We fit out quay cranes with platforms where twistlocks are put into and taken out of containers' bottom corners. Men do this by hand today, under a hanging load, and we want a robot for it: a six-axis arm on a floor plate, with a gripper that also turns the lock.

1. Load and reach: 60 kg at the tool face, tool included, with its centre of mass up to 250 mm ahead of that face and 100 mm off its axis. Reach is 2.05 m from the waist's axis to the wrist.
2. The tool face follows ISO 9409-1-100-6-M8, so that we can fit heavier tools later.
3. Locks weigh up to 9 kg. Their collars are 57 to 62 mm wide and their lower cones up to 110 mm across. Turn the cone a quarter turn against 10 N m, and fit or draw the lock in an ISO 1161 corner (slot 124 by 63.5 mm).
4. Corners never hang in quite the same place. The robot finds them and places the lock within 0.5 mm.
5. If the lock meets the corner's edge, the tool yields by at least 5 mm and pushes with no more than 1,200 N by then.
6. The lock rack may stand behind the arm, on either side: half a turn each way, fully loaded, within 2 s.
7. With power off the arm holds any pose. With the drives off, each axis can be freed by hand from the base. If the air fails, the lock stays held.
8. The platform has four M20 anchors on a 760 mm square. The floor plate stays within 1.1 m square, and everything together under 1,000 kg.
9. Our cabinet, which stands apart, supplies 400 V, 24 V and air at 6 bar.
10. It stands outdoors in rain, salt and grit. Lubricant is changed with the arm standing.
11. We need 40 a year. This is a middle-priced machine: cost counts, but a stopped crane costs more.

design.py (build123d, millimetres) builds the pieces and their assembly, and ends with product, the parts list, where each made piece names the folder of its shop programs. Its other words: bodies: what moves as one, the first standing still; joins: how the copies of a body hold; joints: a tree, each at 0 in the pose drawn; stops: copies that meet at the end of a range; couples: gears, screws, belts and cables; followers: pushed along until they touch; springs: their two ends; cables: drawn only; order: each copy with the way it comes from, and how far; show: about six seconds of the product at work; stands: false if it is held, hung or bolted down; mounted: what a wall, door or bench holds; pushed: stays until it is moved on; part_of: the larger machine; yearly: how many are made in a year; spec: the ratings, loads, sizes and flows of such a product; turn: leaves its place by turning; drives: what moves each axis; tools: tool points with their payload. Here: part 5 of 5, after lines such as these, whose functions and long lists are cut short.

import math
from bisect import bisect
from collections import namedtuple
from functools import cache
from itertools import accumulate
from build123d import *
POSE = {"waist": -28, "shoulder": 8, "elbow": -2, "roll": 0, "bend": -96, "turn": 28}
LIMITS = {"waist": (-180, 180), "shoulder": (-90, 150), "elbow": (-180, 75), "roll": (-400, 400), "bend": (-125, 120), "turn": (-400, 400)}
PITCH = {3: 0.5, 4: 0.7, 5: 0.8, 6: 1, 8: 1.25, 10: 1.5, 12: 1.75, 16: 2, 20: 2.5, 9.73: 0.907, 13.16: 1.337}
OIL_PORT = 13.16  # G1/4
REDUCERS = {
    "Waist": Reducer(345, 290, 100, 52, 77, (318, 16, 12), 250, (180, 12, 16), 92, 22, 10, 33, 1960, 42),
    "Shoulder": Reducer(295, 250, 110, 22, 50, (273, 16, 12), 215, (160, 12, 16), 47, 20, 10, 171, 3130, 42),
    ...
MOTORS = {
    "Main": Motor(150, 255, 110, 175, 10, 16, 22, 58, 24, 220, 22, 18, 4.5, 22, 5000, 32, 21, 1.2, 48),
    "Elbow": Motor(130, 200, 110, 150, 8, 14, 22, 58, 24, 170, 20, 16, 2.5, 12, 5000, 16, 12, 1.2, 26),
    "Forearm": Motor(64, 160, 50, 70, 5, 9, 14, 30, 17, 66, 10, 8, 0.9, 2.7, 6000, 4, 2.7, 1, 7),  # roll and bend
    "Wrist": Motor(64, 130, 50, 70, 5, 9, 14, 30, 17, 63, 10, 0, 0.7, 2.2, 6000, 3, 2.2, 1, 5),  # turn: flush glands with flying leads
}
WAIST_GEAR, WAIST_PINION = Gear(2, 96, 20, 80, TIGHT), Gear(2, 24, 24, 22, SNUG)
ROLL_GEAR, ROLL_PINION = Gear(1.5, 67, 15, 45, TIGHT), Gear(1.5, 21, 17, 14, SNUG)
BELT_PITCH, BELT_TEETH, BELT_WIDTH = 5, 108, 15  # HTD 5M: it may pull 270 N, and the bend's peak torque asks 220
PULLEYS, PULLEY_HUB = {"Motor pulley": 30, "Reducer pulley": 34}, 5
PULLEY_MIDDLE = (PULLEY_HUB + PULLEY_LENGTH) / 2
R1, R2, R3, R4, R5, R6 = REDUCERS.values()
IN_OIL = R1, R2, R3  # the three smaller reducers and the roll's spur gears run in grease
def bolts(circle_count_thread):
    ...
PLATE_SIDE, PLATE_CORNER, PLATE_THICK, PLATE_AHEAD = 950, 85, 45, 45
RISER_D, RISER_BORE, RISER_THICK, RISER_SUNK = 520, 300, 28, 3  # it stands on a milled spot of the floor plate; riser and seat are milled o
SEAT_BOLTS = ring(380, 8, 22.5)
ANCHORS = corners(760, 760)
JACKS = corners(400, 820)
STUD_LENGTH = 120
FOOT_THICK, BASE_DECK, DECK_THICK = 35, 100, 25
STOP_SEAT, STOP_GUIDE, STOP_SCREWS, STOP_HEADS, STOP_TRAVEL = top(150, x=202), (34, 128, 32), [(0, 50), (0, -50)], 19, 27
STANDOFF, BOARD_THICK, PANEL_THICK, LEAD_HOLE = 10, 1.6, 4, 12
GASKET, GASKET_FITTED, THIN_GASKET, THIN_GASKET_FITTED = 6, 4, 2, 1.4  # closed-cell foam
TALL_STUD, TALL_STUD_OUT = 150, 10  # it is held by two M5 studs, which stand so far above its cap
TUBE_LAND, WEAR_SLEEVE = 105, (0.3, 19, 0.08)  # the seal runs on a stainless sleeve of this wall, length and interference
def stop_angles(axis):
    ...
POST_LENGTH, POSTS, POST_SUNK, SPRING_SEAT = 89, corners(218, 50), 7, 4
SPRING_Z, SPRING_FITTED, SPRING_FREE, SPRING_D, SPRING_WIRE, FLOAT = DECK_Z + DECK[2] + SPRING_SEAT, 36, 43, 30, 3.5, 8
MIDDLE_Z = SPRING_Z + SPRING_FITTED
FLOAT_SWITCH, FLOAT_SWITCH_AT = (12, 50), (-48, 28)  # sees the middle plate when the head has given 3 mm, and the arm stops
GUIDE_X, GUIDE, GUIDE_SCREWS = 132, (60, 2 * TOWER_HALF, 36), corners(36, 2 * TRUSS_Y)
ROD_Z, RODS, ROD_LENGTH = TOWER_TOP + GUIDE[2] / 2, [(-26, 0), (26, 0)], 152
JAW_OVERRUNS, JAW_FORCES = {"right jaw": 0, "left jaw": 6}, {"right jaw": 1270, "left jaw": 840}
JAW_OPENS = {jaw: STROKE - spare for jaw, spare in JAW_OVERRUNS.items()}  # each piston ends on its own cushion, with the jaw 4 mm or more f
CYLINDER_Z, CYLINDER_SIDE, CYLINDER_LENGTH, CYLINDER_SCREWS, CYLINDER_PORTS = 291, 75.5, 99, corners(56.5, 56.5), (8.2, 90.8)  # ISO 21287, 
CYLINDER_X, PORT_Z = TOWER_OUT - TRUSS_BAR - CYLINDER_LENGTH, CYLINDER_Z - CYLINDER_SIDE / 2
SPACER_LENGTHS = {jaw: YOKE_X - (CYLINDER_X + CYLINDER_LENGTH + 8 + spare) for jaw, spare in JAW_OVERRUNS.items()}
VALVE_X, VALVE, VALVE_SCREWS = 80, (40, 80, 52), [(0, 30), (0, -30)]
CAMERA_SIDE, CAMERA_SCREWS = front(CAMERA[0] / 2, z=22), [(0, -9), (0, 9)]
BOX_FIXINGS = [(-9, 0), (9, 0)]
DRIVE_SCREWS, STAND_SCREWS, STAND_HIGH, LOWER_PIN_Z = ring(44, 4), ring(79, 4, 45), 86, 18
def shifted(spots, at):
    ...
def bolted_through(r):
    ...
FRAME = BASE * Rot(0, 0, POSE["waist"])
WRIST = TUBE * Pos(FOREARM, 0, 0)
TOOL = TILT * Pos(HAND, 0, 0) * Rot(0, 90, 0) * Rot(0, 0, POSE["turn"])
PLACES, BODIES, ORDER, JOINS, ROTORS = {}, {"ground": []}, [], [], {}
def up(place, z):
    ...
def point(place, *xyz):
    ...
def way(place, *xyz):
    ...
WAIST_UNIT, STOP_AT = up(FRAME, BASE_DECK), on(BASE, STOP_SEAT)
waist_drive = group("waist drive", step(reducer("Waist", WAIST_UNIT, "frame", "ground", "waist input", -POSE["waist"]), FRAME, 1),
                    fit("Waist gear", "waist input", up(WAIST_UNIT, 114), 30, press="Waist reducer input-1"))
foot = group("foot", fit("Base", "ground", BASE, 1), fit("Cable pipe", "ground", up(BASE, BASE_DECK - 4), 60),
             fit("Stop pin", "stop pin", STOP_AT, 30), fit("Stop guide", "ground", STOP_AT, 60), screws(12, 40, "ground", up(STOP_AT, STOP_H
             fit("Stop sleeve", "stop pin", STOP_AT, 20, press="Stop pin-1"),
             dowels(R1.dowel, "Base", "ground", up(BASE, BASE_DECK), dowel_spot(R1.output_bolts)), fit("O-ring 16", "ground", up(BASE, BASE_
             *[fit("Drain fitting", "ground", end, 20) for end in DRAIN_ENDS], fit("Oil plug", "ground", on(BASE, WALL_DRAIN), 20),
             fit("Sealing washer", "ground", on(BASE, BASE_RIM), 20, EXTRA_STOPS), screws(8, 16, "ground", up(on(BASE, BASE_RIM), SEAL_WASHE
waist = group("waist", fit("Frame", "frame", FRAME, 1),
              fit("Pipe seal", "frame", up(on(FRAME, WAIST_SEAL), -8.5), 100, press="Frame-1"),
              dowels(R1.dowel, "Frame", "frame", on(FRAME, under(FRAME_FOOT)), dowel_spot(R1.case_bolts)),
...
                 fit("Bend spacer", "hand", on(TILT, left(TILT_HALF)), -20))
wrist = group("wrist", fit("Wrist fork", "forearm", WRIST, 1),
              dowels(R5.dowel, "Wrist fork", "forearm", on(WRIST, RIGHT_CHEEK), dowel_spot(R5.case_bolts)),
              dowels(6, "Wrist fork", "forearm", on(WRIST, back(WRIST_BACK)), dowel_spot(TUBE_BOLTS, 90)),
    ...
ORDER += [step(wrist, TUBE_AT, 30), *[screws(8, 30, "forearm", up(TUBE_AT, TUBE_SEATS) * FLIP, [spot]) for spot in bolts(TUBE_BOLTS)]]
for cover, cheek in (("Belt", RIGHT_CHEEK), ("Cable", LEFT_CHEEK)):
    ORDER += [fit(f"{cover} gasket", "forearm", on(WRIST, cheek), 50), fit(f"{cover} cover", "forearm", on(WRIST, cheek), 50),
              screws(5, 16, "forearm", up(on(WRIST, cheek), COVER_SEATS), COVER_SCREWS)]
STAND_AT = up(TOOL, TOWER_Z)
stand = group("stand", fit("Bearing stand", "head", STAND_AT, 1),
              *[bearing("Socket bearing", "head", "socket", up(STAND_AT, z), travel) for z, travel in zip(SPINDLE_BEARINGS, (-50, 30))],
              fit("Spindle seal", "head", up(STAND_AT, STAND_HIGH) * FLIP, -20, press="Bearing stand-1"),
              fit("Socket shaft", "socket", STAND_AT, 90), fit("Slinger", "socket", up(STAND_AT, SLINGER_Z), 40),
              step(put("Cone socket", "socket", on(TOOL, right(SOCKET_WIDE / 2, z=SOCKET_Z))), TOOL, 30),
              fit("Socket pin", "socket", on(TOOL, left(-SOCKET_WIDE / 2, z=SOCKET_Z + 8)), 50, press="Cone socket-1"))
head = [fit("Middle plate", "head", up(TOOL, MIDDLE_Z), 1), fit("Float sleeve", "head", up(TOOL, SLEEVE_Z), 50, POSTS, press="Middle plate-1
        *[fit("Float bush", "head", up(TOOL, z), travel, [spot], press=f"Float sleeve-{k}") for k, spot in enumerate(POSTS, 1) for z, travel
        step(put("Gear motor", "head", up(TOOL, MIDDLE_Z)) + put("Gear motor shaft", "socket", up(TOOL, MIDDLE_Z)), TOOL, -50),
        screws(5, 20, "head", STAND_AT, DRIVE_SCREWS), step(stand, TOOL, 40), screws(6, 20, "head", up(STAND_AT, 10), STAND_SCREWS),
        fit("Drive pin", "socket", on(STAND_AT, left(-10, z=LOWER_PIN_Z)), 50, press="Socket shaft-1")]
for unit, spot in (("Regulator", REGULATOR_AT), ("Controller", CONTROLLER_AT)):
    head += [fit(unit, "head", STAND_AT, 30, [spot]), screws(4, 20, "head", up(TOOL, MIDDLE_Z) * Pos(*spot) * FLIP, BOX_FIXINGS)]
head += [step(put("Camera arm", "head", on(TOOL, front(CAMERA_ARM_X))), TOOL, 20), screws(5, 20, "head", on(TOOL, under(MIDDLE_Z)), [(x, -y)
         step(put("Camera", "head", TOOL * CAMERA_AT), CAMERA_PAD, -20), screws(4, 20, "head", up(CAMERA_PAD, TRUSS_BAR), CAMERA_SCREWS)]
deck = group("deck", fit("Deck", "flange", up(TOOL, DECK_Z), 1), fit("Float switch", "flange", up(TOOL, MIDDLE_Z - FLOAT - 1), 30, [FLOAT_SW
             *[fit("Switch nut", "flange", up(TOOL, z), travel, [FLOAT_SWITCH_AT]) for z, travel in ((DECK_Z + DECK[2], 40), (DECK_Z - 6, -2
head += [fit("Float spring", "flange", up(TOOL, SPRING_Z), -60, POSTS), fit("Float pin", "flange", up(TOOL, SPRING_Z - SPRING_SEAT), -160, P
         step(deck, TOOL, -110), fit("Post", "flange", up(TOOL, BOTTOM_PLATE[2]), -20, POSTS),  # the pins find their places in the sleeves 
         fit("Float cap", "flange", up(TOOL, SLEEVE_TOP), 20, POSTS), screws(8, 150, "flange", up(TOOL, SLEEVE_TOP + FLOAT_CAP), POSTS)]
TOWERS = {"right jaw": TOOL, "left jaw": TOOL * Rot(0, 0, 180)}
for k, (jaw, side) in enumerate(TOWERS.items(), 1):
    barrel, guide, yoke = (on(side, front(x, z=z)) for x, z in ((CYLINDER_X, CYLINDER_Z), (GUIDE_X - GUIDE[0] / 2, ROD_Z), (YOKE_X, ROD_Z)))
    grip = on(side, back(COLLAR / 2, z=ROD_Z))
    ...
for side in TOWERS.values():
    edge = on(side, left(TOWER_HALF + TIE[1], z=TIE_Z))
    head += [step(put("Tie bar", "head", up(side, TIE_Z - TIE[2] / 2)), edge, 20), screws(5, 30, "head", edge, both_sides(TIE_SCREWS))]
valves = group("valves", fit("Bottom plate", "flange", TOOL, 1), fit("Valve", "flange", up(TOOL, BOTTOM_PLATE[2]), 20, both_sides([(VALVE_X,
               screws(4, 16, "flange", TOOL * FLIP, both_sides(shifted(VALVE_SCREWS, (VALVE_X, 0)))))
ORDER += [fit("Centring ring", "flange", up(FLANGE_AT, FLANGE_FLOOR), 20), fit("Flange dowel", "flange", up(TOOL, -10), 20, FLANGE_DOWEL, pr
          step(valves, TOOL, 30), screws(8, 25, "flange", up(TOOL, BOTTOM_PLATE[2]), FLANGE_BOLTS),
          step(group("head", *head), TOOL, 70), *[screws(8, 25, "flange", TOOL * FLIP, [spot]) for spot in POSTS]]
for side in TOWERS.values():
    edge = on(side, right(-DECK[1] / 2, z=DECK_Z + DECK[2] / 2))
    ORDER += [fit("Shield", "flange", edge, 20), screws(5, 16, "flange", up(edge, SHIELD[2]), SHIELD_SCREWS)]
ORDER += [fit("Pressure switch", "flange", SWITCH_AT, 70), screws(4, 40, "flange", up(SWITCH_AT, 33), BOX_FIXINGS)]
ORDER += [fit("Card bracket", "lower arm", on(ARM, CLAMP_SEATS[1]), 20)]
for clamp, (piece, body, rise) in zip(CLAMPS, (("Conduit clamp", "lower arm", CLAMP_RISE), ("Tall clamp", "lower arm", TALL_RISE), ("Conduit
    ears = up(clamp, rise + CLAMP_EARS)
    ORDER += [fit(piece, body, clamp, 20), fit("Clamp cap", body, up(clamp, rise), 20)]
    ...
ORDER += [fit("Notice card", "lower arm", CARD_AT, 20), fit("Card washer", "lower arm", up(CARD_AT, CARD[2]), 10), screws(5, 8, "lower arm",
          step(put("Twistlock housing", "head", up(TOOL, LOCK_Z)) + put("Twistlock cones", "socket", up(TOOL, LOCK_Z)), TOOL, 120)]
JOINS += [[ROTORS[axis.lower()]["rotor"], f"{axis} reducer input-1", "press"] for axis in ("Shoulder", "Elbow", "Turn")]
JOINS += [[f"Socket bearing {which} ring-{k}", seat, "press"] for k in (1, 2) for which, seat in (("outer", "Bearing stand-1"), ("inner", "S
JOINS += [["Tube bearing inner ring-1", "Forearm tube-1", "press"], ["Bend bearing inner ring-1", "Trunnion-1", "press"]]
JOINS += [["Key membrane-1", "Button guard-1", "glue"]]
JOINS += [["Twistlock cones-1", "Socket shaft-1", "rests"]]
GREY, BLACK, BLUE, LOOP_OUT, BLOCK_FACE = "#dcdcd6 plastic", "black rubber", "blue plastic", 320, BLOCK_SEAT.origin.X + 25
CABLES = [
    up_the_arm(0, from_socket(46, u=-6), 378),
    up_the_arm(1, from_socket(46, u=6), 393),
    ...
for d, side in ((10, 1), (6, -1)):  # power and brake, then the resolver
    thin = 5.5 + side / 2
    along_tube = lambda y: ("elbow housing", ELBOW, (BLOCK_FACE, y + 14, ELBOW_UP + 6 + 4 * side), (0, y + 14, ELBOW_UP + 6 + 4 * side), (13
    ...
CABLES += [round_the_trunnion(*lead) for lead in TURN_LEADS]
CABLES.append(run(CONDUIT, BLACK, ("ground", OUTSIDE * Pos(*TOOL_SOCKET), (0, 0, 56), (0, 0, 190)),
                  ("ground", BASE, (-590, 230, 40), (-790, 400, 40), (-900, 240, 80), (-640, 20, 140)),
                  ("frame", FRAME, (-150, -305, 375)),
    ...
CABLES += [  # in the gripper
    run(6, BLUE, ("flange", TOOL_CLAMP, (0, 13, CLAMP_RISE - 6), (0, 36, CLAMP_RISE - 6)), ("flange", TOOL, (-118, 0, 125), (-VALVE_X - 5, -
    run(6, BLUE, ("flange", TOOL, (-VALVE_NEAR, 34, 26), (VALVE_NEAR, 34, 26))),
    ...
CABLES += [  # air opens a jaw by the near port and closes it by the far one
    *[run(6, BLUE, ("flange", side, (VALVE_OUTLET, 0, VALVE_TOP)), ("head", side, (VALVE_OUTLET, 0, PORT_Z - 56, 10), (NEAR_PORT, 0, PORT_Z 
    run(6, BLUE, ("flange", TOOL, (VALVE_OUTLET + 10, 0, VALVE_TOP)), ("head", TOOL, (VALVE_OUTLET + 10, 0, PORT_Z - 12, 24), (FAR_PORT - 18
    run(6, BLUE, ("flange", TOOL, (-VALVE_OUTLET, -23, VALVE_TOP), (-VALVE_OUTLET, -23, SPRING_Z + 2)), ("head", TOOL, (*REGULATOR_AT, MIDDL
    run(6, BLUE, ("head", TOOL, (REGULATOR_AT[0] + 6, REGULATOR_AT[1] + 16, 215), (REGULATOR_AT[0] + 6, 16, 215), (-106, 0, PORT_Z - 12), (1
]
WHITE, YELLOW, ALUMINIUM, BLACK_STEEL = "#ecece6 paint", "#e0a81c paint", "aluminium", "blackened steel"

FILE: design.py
MADE = {
    ("mild steel S235", YELLOW): ["Floor plate", "Riser"],
    ("mild steel S235", "#3a2a26 paint"): ["Seat"],
    ("ductile iron", WHITE): ["Base", "Frame", "Lower arm", "Forearm tube"],
    ("aluminium A356", WHITE): ["Elbow housing", "Gear case", "Wrist fork", "Tilt housing"],
    ("aluminium 6061-T6", WHITE): ["Nose", "Turn adapter", "Bend stop"],
    ("PA12", WHITE): ["Rear cover", "Belt cover", "Cable cover", "Conduit clamp", "Tall clamp", "Clamp cap"],
    ("PA12", "black plastic"): ["Button guard"],
    ("steel DC01", WHITE): ["Shoulder lid", "Elbow lid"],
    ("mild steel S235", WHITE): ["Card bracket", "Stop post"],
    ("mild steel S235", "black paint"): ["Connector plate"],
    ("foam", "black rubber"): ["Box gasket", "Guard gasket", "Rear gasket", "Belt gasket", "Cable gasket"],
    ("rubber CR", "black rubber"): ["Key membrane"],
    ("alloy steel 42CrMo4", WHITE): ["Stop guide"],
    ("alloy steel 42CrMo4", BLACK_STEEL): ["Stop pin"],
    ("PP", "white plastic"): ["Notice card"],
    ("FR4", "green plastic"): ["Resolver board", "Brake board"],
    ("alloy steel 42CrMo4", "ground steel"): ["Waist gear", "Waist pinion", "Roll gear", "Roll pinion"],
    ("steel C45", "steel"): ["Cable pipe", "Roll liner", "Guide sleeve", "Trunnion", "Tube spacer", "Bend spacer"],
    ("mild steel S235", "zinc steel"): ["Bend motor plate"],
    ("alloy steel 42CrMo4", "nickel"): ["Tool flange", "Jaw", "Cone socket", "Socket shaft", "Float pin"],
    ("stainless steel 303", "stainless steel"): ["Post", "Guide rod", "Centring ring"],
    ("aluminium 6061-T6", ALUMINIUM): ["Bottom plate", "Deck", "Shield", "Middle plate", "Truss", "Cylinder plate", "Guide block", "Tie bar", "Bearing stand", "Slinger", "Float sleeve", "Camera arm"],
    ("aluminium 7075-T6", ALUMINIUM): ["Yoke"],
    ("spring steel", "zinc steel"): ["Float spring"],
}
PIECES = {name: {"folder": name.lower().replace(" ", "_"), "material": material, "finish": finish} for (material, finish), names in MADE.items() for name in names}


def threads(d, spots, z0, z1, male=False):
    return [{"male": male, "d": d, "pitch": PITCH[d], "from": [u, v, z0], "to": [u, v, z1]} for u, v in spots]


def buy(piece, name, material, finish, grams, **more):
    PIECES[piece] = {"bought": name, "material": material, "finish": finish, "grams": round(grams, 1), **more}


for axis, r in REDUCERS.items():
    name = f"{'hollow ' * (axis in ('Waist', 'Roll'))}cycloidal reducer {r.flange} x {r.length}, {r.ratio} to 1, {r.torque} N m, with angular contact main bearings{', sealed both sides' * (r is R5)}"
    thread = r.output_bolts[2]
    buy(f"{axis} reducer case", name, "steel", WHITE, 350 * r.kg)
    buy(f"{axis} reducer output", name, "steel", "steel", 510 * r.kg, threads=[] if bolted_through(r) else threads(thread, bolts(r.output_bolts), 0, 2 * thread))
    buy(f"{axis} reducer input", name, "steel", "ground steel", 28 * r.kg)
    buy(f"{axis} main bearing", name, "bearing steel", "ground steel", 45 * r.kg)
    buy(f"{axis} reducer seal", name, "rubber FKM", "black rubber", 2 * r.kg)
    if r in IN_OIL:
        buy(f"{axis} reducer O-ring", name, "rubber FKM", "black rubber", r.body / 35)
    if r is R1:
        buy("Pipe O-ring", name, "rubber FKM", "black rubber", r.bore / 35)
    if r is R4:
        buy("Liner O-ring", name, "rubber FKM", "black rubber", r.bore / 35)
    if r is R5:
        buy("Bend input seal", name, "rubber FKM", "black rubber", 4)
for size, m in MOTORS.items():
    name = f"AC servo motor {m.side} x {m.length}, 400 V, {m.kw} kW, {m.torque} N m, {m.kt} N m/A, {m.amps} A peak, {m.rpm} rpm at most, with oil seal, resolver and {m.brake} N m 24 V spring brake"
    name += "" if m.proud else ", flying leads with keyed plugs"
    for part, material, finish, share in (("housing", "aluminium", WHITE, 272), ("stator", "steel", "copper", 340), ("rotor", "steel", "steel", 170),
                                          ("brake", "steel", BLACK_STEEL, 150), ("resolver", "steel", "brass", 18), ("bearing", "bearing steel", "ground steel", 6),
                                          ("seal", "rubber FKM", "black rubber", 0.7)):
        buy(f"{size} motor {part}", name, material, finish, share * m.kg)

for piece in PLACES:
    if piece.startswith("Screw"):
        PIECES[piece] = {"bought": piece.replace("Screw", "ISO4762")}
    if piece.startswith("Dowel"):
        PIECES[piece] = {"bought": piece.replace("Dowel", "ISO2338")}
for size in ("M5x12", "M8x16", "M8x55", "M10x40", "M12x45", "M16x65"):  # their heads are painted with the arm
    PIECES[f"Screw {size}"]["finish"] = WHITE
for piece, name, grams in (("Tube bearing", "thin section bearing 100 x 125 x 13, radial, sealed, 18.3 kN", 306), ("Bend bearing", "thin section bearing 50 x 65 x 7, radial, sealed, 6.1 kN", 52)):
    for which in ("outer", "inner"):
        buy(f"{piece} {which} ring", name, "bearing steel", "ground steel", 0.44 * grams)
    buy(f"{piece} balls", name, "bearing steel", "ground steel", 0.12 * grams)
for piece, size, grams in (("Pipe seal", "60 x 80 x 8, type A", 40), ("Sleeve seal", "35 x 62 x 8, type A", 30), ("Tube seal", "105 x 130 x 12, type AS", 115), ("Spindle seal", "25 x 42 x 7, type AS", 12)):
    buy(piece, f"rotary shaft seal {size}, FKM", "rubber FKM", "black rubber", grams)
CENTRE, CYLINDER, GEAR_MOTOR, LOCK = [(0, 0)], "compact air cylinder 63 x 50, inside thread M10, with elastic end cushions and position switch", "planetary gear motor 56 mm, 24 V, 25 W, 15 rpm, 12 N m, encoder", "semi-automatic twistlock"
PORTS = [{"male": False, "d": 9.73, "pitch": PITCH[9.73], "from": [0, -CYLINDER_SIDE / 2, z], "to": [0, 7.5 - CYLINDER_SIDE / 2, z]} for z in CYLINDER_PORTS]
for piece, teeth in PULLEYS.items():
    buy(piece, f"timing pulley HTD 5M, {teeth} teeth, {BELT_WIDTH} mm belt, short hub, bore 14, keyway", "aluminium", ALUMINIUM, 2.8 * teeth,
        threads=[{"male": False, "d": 4, "pitch": PITCH[4], "from": [-7, 0, PULLEY_MIDDLE], "to": [-14.5, 0, PULLEY_MIDDLE]}])
for axis, grams in (("Shoulder", 15), ("Elbow", 15), ("Turn", 4)):
    buy(f"{axis} end cap", f"rubber-coated sealing cap VK {REDUCERS[axis].bore} x 7", "rubber NBR", "black rubber", grams)
buy("Belt", f"timing belt round-tooth 5 mm, {BELT_WIDTH} wide, endless, {BELT_PITCH * BELT_TEETH} long, {BELT_TEETH} teeth", "rubber", "black rubber", 28, flexible=True)
buy("Anchor", "chemical anchor stud M20", "steel", "zinc steel", 290, hosted=True, threads=threads(20, CENTRE, 0, -STUD_LENGTH, True))  # ends at the floor
buy("Standoff", "hexagon standoff M3 x 10, male and female", "brass", "nickel", 2, threads=threads(3, CENTRE, 0, -3, True) + threads(3, CENTRE, STANDOFF, 3))
buy("Oil plug", "magnetic screw plug DIN906 R1/4, hexagon socket 7", "steel", "zinc steel", 12, threads=threads(OIL_PORT, CENTRE, 2, -12, True))
buy("Damper", "polyurethane buffer pad 54 x 54 x 16 with steel insert", "rubber", "black rubber", 70)
buy("Buffer", "polyurethane stop buffer 40 x 20, 95 Shore A, on a steel base", "rubber", GREY, 65)
buy("Small buffer", "polyurethane stop buffer 20 x 10, stud M6 x 10", "rubber", "black rubber", 9, threads=threads(6, CENTRE, 0, -10, True))
buy("Stop sleeve", "polyurethane buffer sleeve 18 x 26 x 14, 95 Shore A", "polyurethane rubber", "black rubber", 5)
buy("Trunk clamp", "split cable entry flange 70, strain relief with slit rubber grommets for cables of 10, 11 and 11, gasket, IP66", "plastic", GREY, 50)
buy("Trunnion grommet", "slit two-hole cable grommet 26 x 22, for cables of 6 and 5", "rubber", "black rubber", 13)
buy("Sealing washer", "sealing washer 8.4 x 16, stainless with a bonded EPDM face", "stainless steel", WHITE, 1.5)
buy("Wear sleeve", f"stainless shaft wear sleeve {TUBE_LAND} x {WEAR_SLEEVE[1]}, ground without lead", "stainless steel", "stainless steel", 15)
buy("Motor grommet", "slit two-hole cable grommet 44, for cables of 10 and 6", "rubber", GREY, 25)
buy("Pipe cap", "split cable entry plate 72 x 18, strain relief with slit rubber grommets for seven cables, rim seal, IP66", "plastic", "black plastic", 80)
buy("Drain fitting", "push-in fitting R1/4, 10 mm", "brass", "nickel", 26, threads=threads(OIL_PORT, CENTRE, 0, -10, True))
buy("Lead coupling", "holder with two keyed in-line couplings, 500 V 8 A and signal", "plastic", "black plastic", 55)
buy("Lead grommet", "rubber push-in grommet 5 x 12", "rubber", "black rubber", 1.2)
buy("Harness clamp", "split cable clamp, strain relief with rubber grommets for seven cables, latched", "plastic", "black plastic", 45)
buy("Air inlet", "push-in bulkhead union 6 mm, M14 x 1", "brass", "nickel", 30, threads=[{"male": True, "d": 14, "pitch": 1, "from": [0, 0, 0], "to": [0, 0, -22]}])
buy("Earth terminal", "bare ring terminal 6 mm2, M6", "copper, tinned", "tin", 2.1)
buy("Gasket spacer", f"spacer sleeve 6.4 x 10 x {GASKET_FITTED}", "steel", "zinc steel", 1.5)
buy("Float cap", "thick washer DIN 7349 M8, 21 x 4", "steel", "zinc steel", 9)
buy("Levelling stud", f"levelling screw M20 x {STUD_LENGTH}, hexagon socket 10", "steel", "zinc steel", 280, threads=threads(20, CENTRE, 0, -STUD_LENGTH, True))
buy("Power socket", "heavy-duty connector size 24B with hood, six modules: 6 poles 1000 V 70 A, 3 poles 690 V 40 A, 12 poles 500 V 16 A, 12 brake poles, earthed", "aluminium", "black paint", 760)
buy("Round socket", "keyed circular hybrid connector with plug, 24 V 8 A, bus and 6 mm air contact", "zinc", "black paint", 130)
buy("Battery", "lithium backup battery pack 3.6 V 7 Ah, primary, with protection and lead", "plastic", "blue plastic", 60)
buy("Harness block", "modular connector frame with keyed plugs, 4 motors and 4 resolvers, 500 V 40 A", "plastic", "grey plastic", 380)
buy("Cylinder body", CYLINDER, "aluminium", "#77747f paint", 880, threads=threads(8, CYLINDER_SCREWS, CYLINDER_LENGTH, CYLINDER_LENGTH - 16) + PORTS)
buy("Cylinder rod", CYLINDER, "stainless steel", "stainless steel", 230, threads=threads(10, CENTRE, CYLINDER_LENGTH + 8, CYLINDER_LENGTH - 8))
buy("Air fitting", "push-in fitting G1/8, 6 mm", "brass", "nickel", 12, threads=threads(9.73, CENTRE, 0, -6, True))
buy("Air elbow", "push-in swivel elbow G1/8, 6 mm", "brass", "nickel", 18, threads=threads(9.73, CENTRE, 0, -6, True))
buy("Valve", "solenoid valve 5/2, 24 V 2 W, 10 bar, with pilot check valves and exhaust throttles", "aluminium", "#8d8f88 paint", 320, threads=threads(4, VALVE_SCREWS, 0, 10))
buy("Camera", "3D corner-finding camera, 24 V 5 W, IP67", "aluminium", ALUMINIUM, 160,
    threads=[{"male": False, "d": 4, "pitch": PITCH[4], "from": point(CAMERA_SIDE.location, *spot, 0), "to": point(CAMERA_SIDE.location, *spot, -10)} for spot in CAMERA_SCREWS])
buy("Regulator", "air pressure regulator with return check valve, set to 4 bar", "aluminium", ALUMINIUM, 130, threads=threads(4, BOX_FIXINGS, 0, 10))
buy("Controller", "fieldbus I/O module with motor driver, 24 V 5 A, IP67", "aluminium", "#1c2f66 paint", 260, threads=threads(4, BOX_FIXINGS, 0, 10))
buy("Pressure switch", "air pressure switch 10 bar, 24 V", "plastic", "grey plastic", 90)
buy("Float switch", "inductive proximity switch M12 x 1 x 50, 6 mm on any metal, 24 V, IP67", "brass", "nickel", 28,
    threads=[{"male": True, "d": FLOAT_SWITCH[0], "pitch": 1, "from": [0, 0, 0], "to": [0, 0, -FLOAT_SWITCH[1]]}])
buy("Gear motor", GEAR_MOTOR, "steel", "steel", 1250, threads=threads(5, DRIVE_SCREWS, 0, -10))
buy("Gear motor shaft", GEAR_MOTOR, "steel", "steel", 50)
for which, grams in (("outer", 47), ("inner", 22)):
    buy(f"Socket bearing {which} ring", "deep groove ball bearing 6004-2RS, 20 x 42 x 12, sealed both sides", "bearing steel", "ground steel", grams)
buy("Float bush", "wrapped composite bush 16 x 18 x 12", "steel, PTFE lined", "steel", 5)
buy("Guide bush", "wrapped composite bush 16 x 18 x 15", "steel, PTFE lined", "steel", 6)
for piece, jaw in (("Datum spacer", "right jaw"), ("Rod spacer", "left jaw")):
    buy(piece, f"spacer sleeve 10.5 x 16 x {SPACER_LENGTHS[jaw]}", "steel", "zinc steel", 0.9 * SPACER_LENGTHS[jaw])
buy("Drive pin", "spring pin ISO 8752 4 x 20", "spring steel", BLACK_STEEL, 1.3)
buy("Socket pin", "spring pin ISO 8752 5 x 40", "spring steel", BLACK_STEEL, 4)
buy("Twistlock housing", LOCK, "steel", "zinc steel", 5200, prop=True)
buy("Twistlock cones", LOCK, "steel", "zinc steel", 2800, prop=True)
PIECES["Notice card"]["flexible"] = True
PIECES["Floor plate"]["threads"] = threads(20, JACKS, PLATE_THICK, 0) + threads(16, shifted(SEAT_BOLTS, (-PLATE_AHEAD, 0)), PLATE_THICK - RISER_SUNK, 0)
PIECES.update({"Set screw": {"bought": "ISO4026 M4x6"}, "Inlet nut": {"bought": "ISO4035 M14x1"}, "Switch nut": {"bought": "ISO4035 M12x1"}, "Card washer": {"bought": "ISO7089 M5"},
               "Clamp stud": {"bought": f"ROD M5x{TALL_STUD}"}, "Clamp nut": {"bought": "ISO4032 M5"},
               "Washer": {"bought": "ISO7089 M20", "finish": YELLOW}, "Nut": {"bought": "ISO4032 M20", "finish": YELLOW},
               **{f"O-ring {bore}": {"bought": f"ORING {bore}x2"} for bore in (16, 50, 110, 144, 196)}, "Flange dowel": {"bought": "ISO2338 8x20"}, "Small washer": {"bought": "ISO7089 M6"}})


def hinge(name, parent, child, place, axis=(0, 0, 1)):
    limits = {"range": [v - POSE[name] for v in LIMITS[name]]} if name in LIMITS else {}
    return {"name": name, "type": "hinge", "on": parent, "moves": child, "at": point(place), "axis": way(place, *axis), **limits}


def geared(follower, axis, sign):
    return {"follows": follower, "drive": axis.lower(), "ratio": sign * REDUCERS[axis].ratio, "between": [f"{axis} reducer input-1", f"{axis} reducer output-1"], "unit": True}


# Rated and peak N m at each joint, and degrees a second. Rated is the motor's torque x the ratio x 0.8, or the reducer's rating if that is less;
# peak is 2 to 2.5 times that, which the reducers bear in starting and stopping. The peaks take 39, 46, 25, 5.9, 5.2 and 3.8 A, the rated torques 15, 18, 10, 2.6, 2.6 and 1.9 A.
RATINGS = {"waist": (1960, 4900, 175), "shoulder": (3000, 7500, 175), "elbow": (1390, 3500, 175), "roll": (290, 650, 250), "bend": (280, 560, 250), "turn": (120, 240, 360)}
END_STOPS = {"shoulder": ("Lower arm-1", "Buffer-1", "Buffer-2"), "elbow": ("Lower arm-1", "Buffer-3", "Buffer-4"), "bend": ("Turn reducer case-1", "Small buffer-1", "Small buffer-2")}
PULLED = {"shoulder": 0.5, "elbow": 5, "bend": -5.5}  # the lock is drawn down out of the container's corner

product = {
    "name": "Container twistlock handling robot",
    "yearly": 40,
    "pieces": PIECES,
    "bodies": BODIES,
    "joins": JOINS,
    "joints": [  # the ranges are the bare arm's; floor plate and gripper take some degrees off the ends of shoulder and bend
        hinge("waist", "ground", "frame", up(FRAME, BASE_DECK + R1.length / 2)),
        hinge("shoulder", "frame", "lower arm", up(SHOULDER_UNIT, R2.length / 2)),
        hinge("elbow", "lower arm", "elbow housing", up(ELBOW_UNIT, R3.length / 2)),
        hinge("roll", "elbow housing", "forearm", ROLL_OUT),
        hinge("bend", "forearm", "hand", WRIST, (0, 1, 0)),
        hinge("turn", "hand", "flange", FLANGE_AT),
        hinge("waist input", "frame", "waist input", up(WAIST_UNIT, R1.length)),
        hinge("roll input", "elbow housing", "roll input", up(ROLL_UNIT, R4.length)),
        hinge("bend input", "forearm", "bend input", up(BEND_UNIT, R5.length)),
        *[hinge(f"{axis} rotor", unit["body"], f"{axis} rotor", unit["place"]) for axis, unit in ROTORS.items()],
        {"name": "stop pin", "type": "slide", "on": "ground", "moves": "stop pin", "at": point(STOP_AT), "axis": [0, -1, 0], "range": [-STOP_TRAVEL, STOP_TRAVEL]},
        {"name": "float", "type": "slide", "on": "flange", "moves": "head", "at": point(STAND_AT), "axis": way(TOOL), "range": [-FLOAT, 0]},
        {**hinge("cone", "head", "socket", STAND_AT), "range": [-100, 100]},
        *[{"name": jaw, "type": "slide", "on": "head", "moves": jaw, "at": point(side, GUIDE_X, 0, ROD_Z), "axis": way(side, 1, 0, 0), "range": [0, JAW_OPENS[jaw]]}
          for jaw, side in TOWERS.items()],  # without a lock the left jaw closes 6 mm more
    ],
    "stops": [{"joint": "float", "at": 0, "between": ["Float sleeve-1", "Float cap-1"]}, {"joint": "float", "at": -FLOAT, "between": ["Middle plate-1", "Shield-1"]},
              *[{"joint": "stop pin", "at": end, "between": ["Stop pin-1", "Stop guide-1"]} for end in (-STOP_TRAVEL, STOP_TRAVEL)],
              {"joint": "right jaw", "at": 0, "between": ["Cylinder rod-1", "Cylinder body-1"]},
              *[{"joint": jaw, "at": JAW_OPENS[jaw], "between": [f"Cylinder rod-{k}", f"Cylinder body-{k}"]} for k, jaw in enumerate(TOWERS, 1)],
              *[{"joint": axis, "at": angle - POSE[axis], "between": [link, pad]} for axis, (link, *pads) in END_STOPS.items() for (_, angle), pad in zip(stop_angles(axis), pads)]],
    "couples": [
        geared("waist input", "Waist", 1), geared("shoulder rotor", "Shoulder", 1), geared("elbow rotor", "Elbow", -1),
        geared("roll input", "Roll", 1), geared("bend input", "Bend", 1), geared("turn rotor", "Turn", 1),
        {"follows": "waist rotor", "drive": "waist input", "ratio": -WAIST_GEAR.teeth / WAIST_PINION.teeth, "between": ["Waist pinion-1", "Waist gear-1"]},
        {"follows": "roll rotor", "drive": "roll input", "ratio": -ROLL_GEAR.teeth / ROLL_PINION.teeth, "between": ["Roll pinion-1", "Roll gear-1"]},
        {"follows": "bend rotor", "drive": "bend input", "between": ["Motor pulley-1", "Reducer pulley-1"], "belt": "Belt-1"},
    ],
    "followers": [{"joint": "stop pin", "between": ["Stop sleeve-1", "Frame-1"], "pushed": True}],
    "springs": [{"copy": f"Float spring-{k}", "from": ["flange", point(TOOL, x, y, SPRING_Z)], "to": ["head", point(TOOL, x, y, MIDDLE_Z)]} for k, (x, y) in enumerate(POSTS, 1)],
    "drives": [
        *[{"joint": axis, "by": [ROTORS[axis]["stator"], ROTORS[axis]["rotor"]], "rated": rated, "peak": peak, "speed": speed, "brake": True} for axis, (rated, peak, speed) in RATINGS.items()],
        {"joint": "cone", "by": ["Gear motor-1", "Gear motor shaft-1"], "rated": 12, "peak": 25, "speed": 90, "brake": False},
        *[{"joint": jaw, "by": [f"Cylinder body-{k}", f"Cylinder rod-{k}"], "rated": JAW_FORCES[jaw], "peak": round(JAW_FORCES[jaw] / 0.9, -1), "speed": 100, "brake": False} for k, jaw in enumerate(TOWERS, 1)],
    ],
    "tools": [{"on": "Bearing stand-1", "at": point(TOOL, 0, 0, ROD_Z), "payload_kg": 45}],
    # Rails, all from the cabinet, which is left out with its drives, contactors and two-channel stop button (the stop cuts the drives and drops the brakes):
    #   motors 3 x 400 V from six servo drives, by the power socket (70 A a pole for drives 1 and 2, 40 A for 3, 16 A for 4 to 6, earthed); brakes 24 V 2.5 A, by the same socket;
    #   measuring 24 V 0.5 A and gripper 24 V 5 A, by the signal socket; backup 3.6 V from the battery. Air is 6 bar, by the air inlet. There is no fan.
    # Earth goes from the power socket to its own screw in the base, and to each motor in that motor's cable.
    # Waist and shoulder motors (48 A peak, cores of 2.5 mm2) and brakes: drives 1 and 2, a 12 mm cable each. Elbow (26 A, 1.5 mm2), roll, bend (7 A) and turn motors (5 A, all 0.5 mm2) and brakes:
    #   drives 3 to 6, a 10 mm trunk (elbow) and an 11 mm one (the others) to the harness block, then 10 and 6 mm cables, and the lead coupling for the turn motor.
    # The brake board's buttons release each brake, by the 5 mm cable. Its suppressors let a coil swing to -39 V, so that the brake drops at once.
    # Resolvers: inputs of the resolver board, by two 6 mm cables, and by an 11 mm trunk of their own to the harness block and 6 and 5 mm cables from there.
    # Gear motor (2 A peak) with its encoder, two valves, two cylinder switches, float switch, camera and pressure switch: the gripper's I/O module, which is fed through the black conduit.
    "cables": CABLES,
    "order": ORDER,
    "show": [
        {"move": {"cone": 90}, "seconds": 1},
        {"move": PULLED, "seconds": 1},
        {"move": {"waist": 40, "shoulder": 8, "elbow": 22, "roll": 50, "bend": 50}, "seconds": 1},
        {"move": {"waist": 95, "shoulder": 28, "elbow": 10, "roll": 0, "bend": 142, "turn": 62}, "seconds": 1.5},  # over the rack
        {"move": JAW_OPENS, "seconds": 0.5},
        {"move": dict.fromkeys(TOWERS, 0), "seconds": 0.5},
        {"move": {**PULLED, "waist": 0, "turn": 0}, "seconds": 2},
        {"move": {"shoulder": 0, "elbow": 0, "bend": 0}, "seconds": 1},
        {"move": {"cone": 0}, "seconds": 1},
    ],
    "stands": False,
    "mounted": ["Floor plate-1", *[f"Anchor-{k}" for k in range(1, len(ANCHORS) + 1)]],
    "part_of": "quay crane's twistlock platform",
    "spec": {
        "grams": 885000,  # the arm's 435 kg, and estimates of 425 kg for the floor plate and 25 kg for gripper and lock
        "volts": 400,
        "flows": [{"of": "air", "bar": 6, "in": point(side, CYLINDER_X + x, 0, PORT_Z - 12), "out": point(side, CYLINDER_X + room, 16, CYLINDER_Z), "bore": 2}
                  for side in TOWERS.values() for x, room in zip(CYLINDER_PORTS, (14, 60))],
    },
}
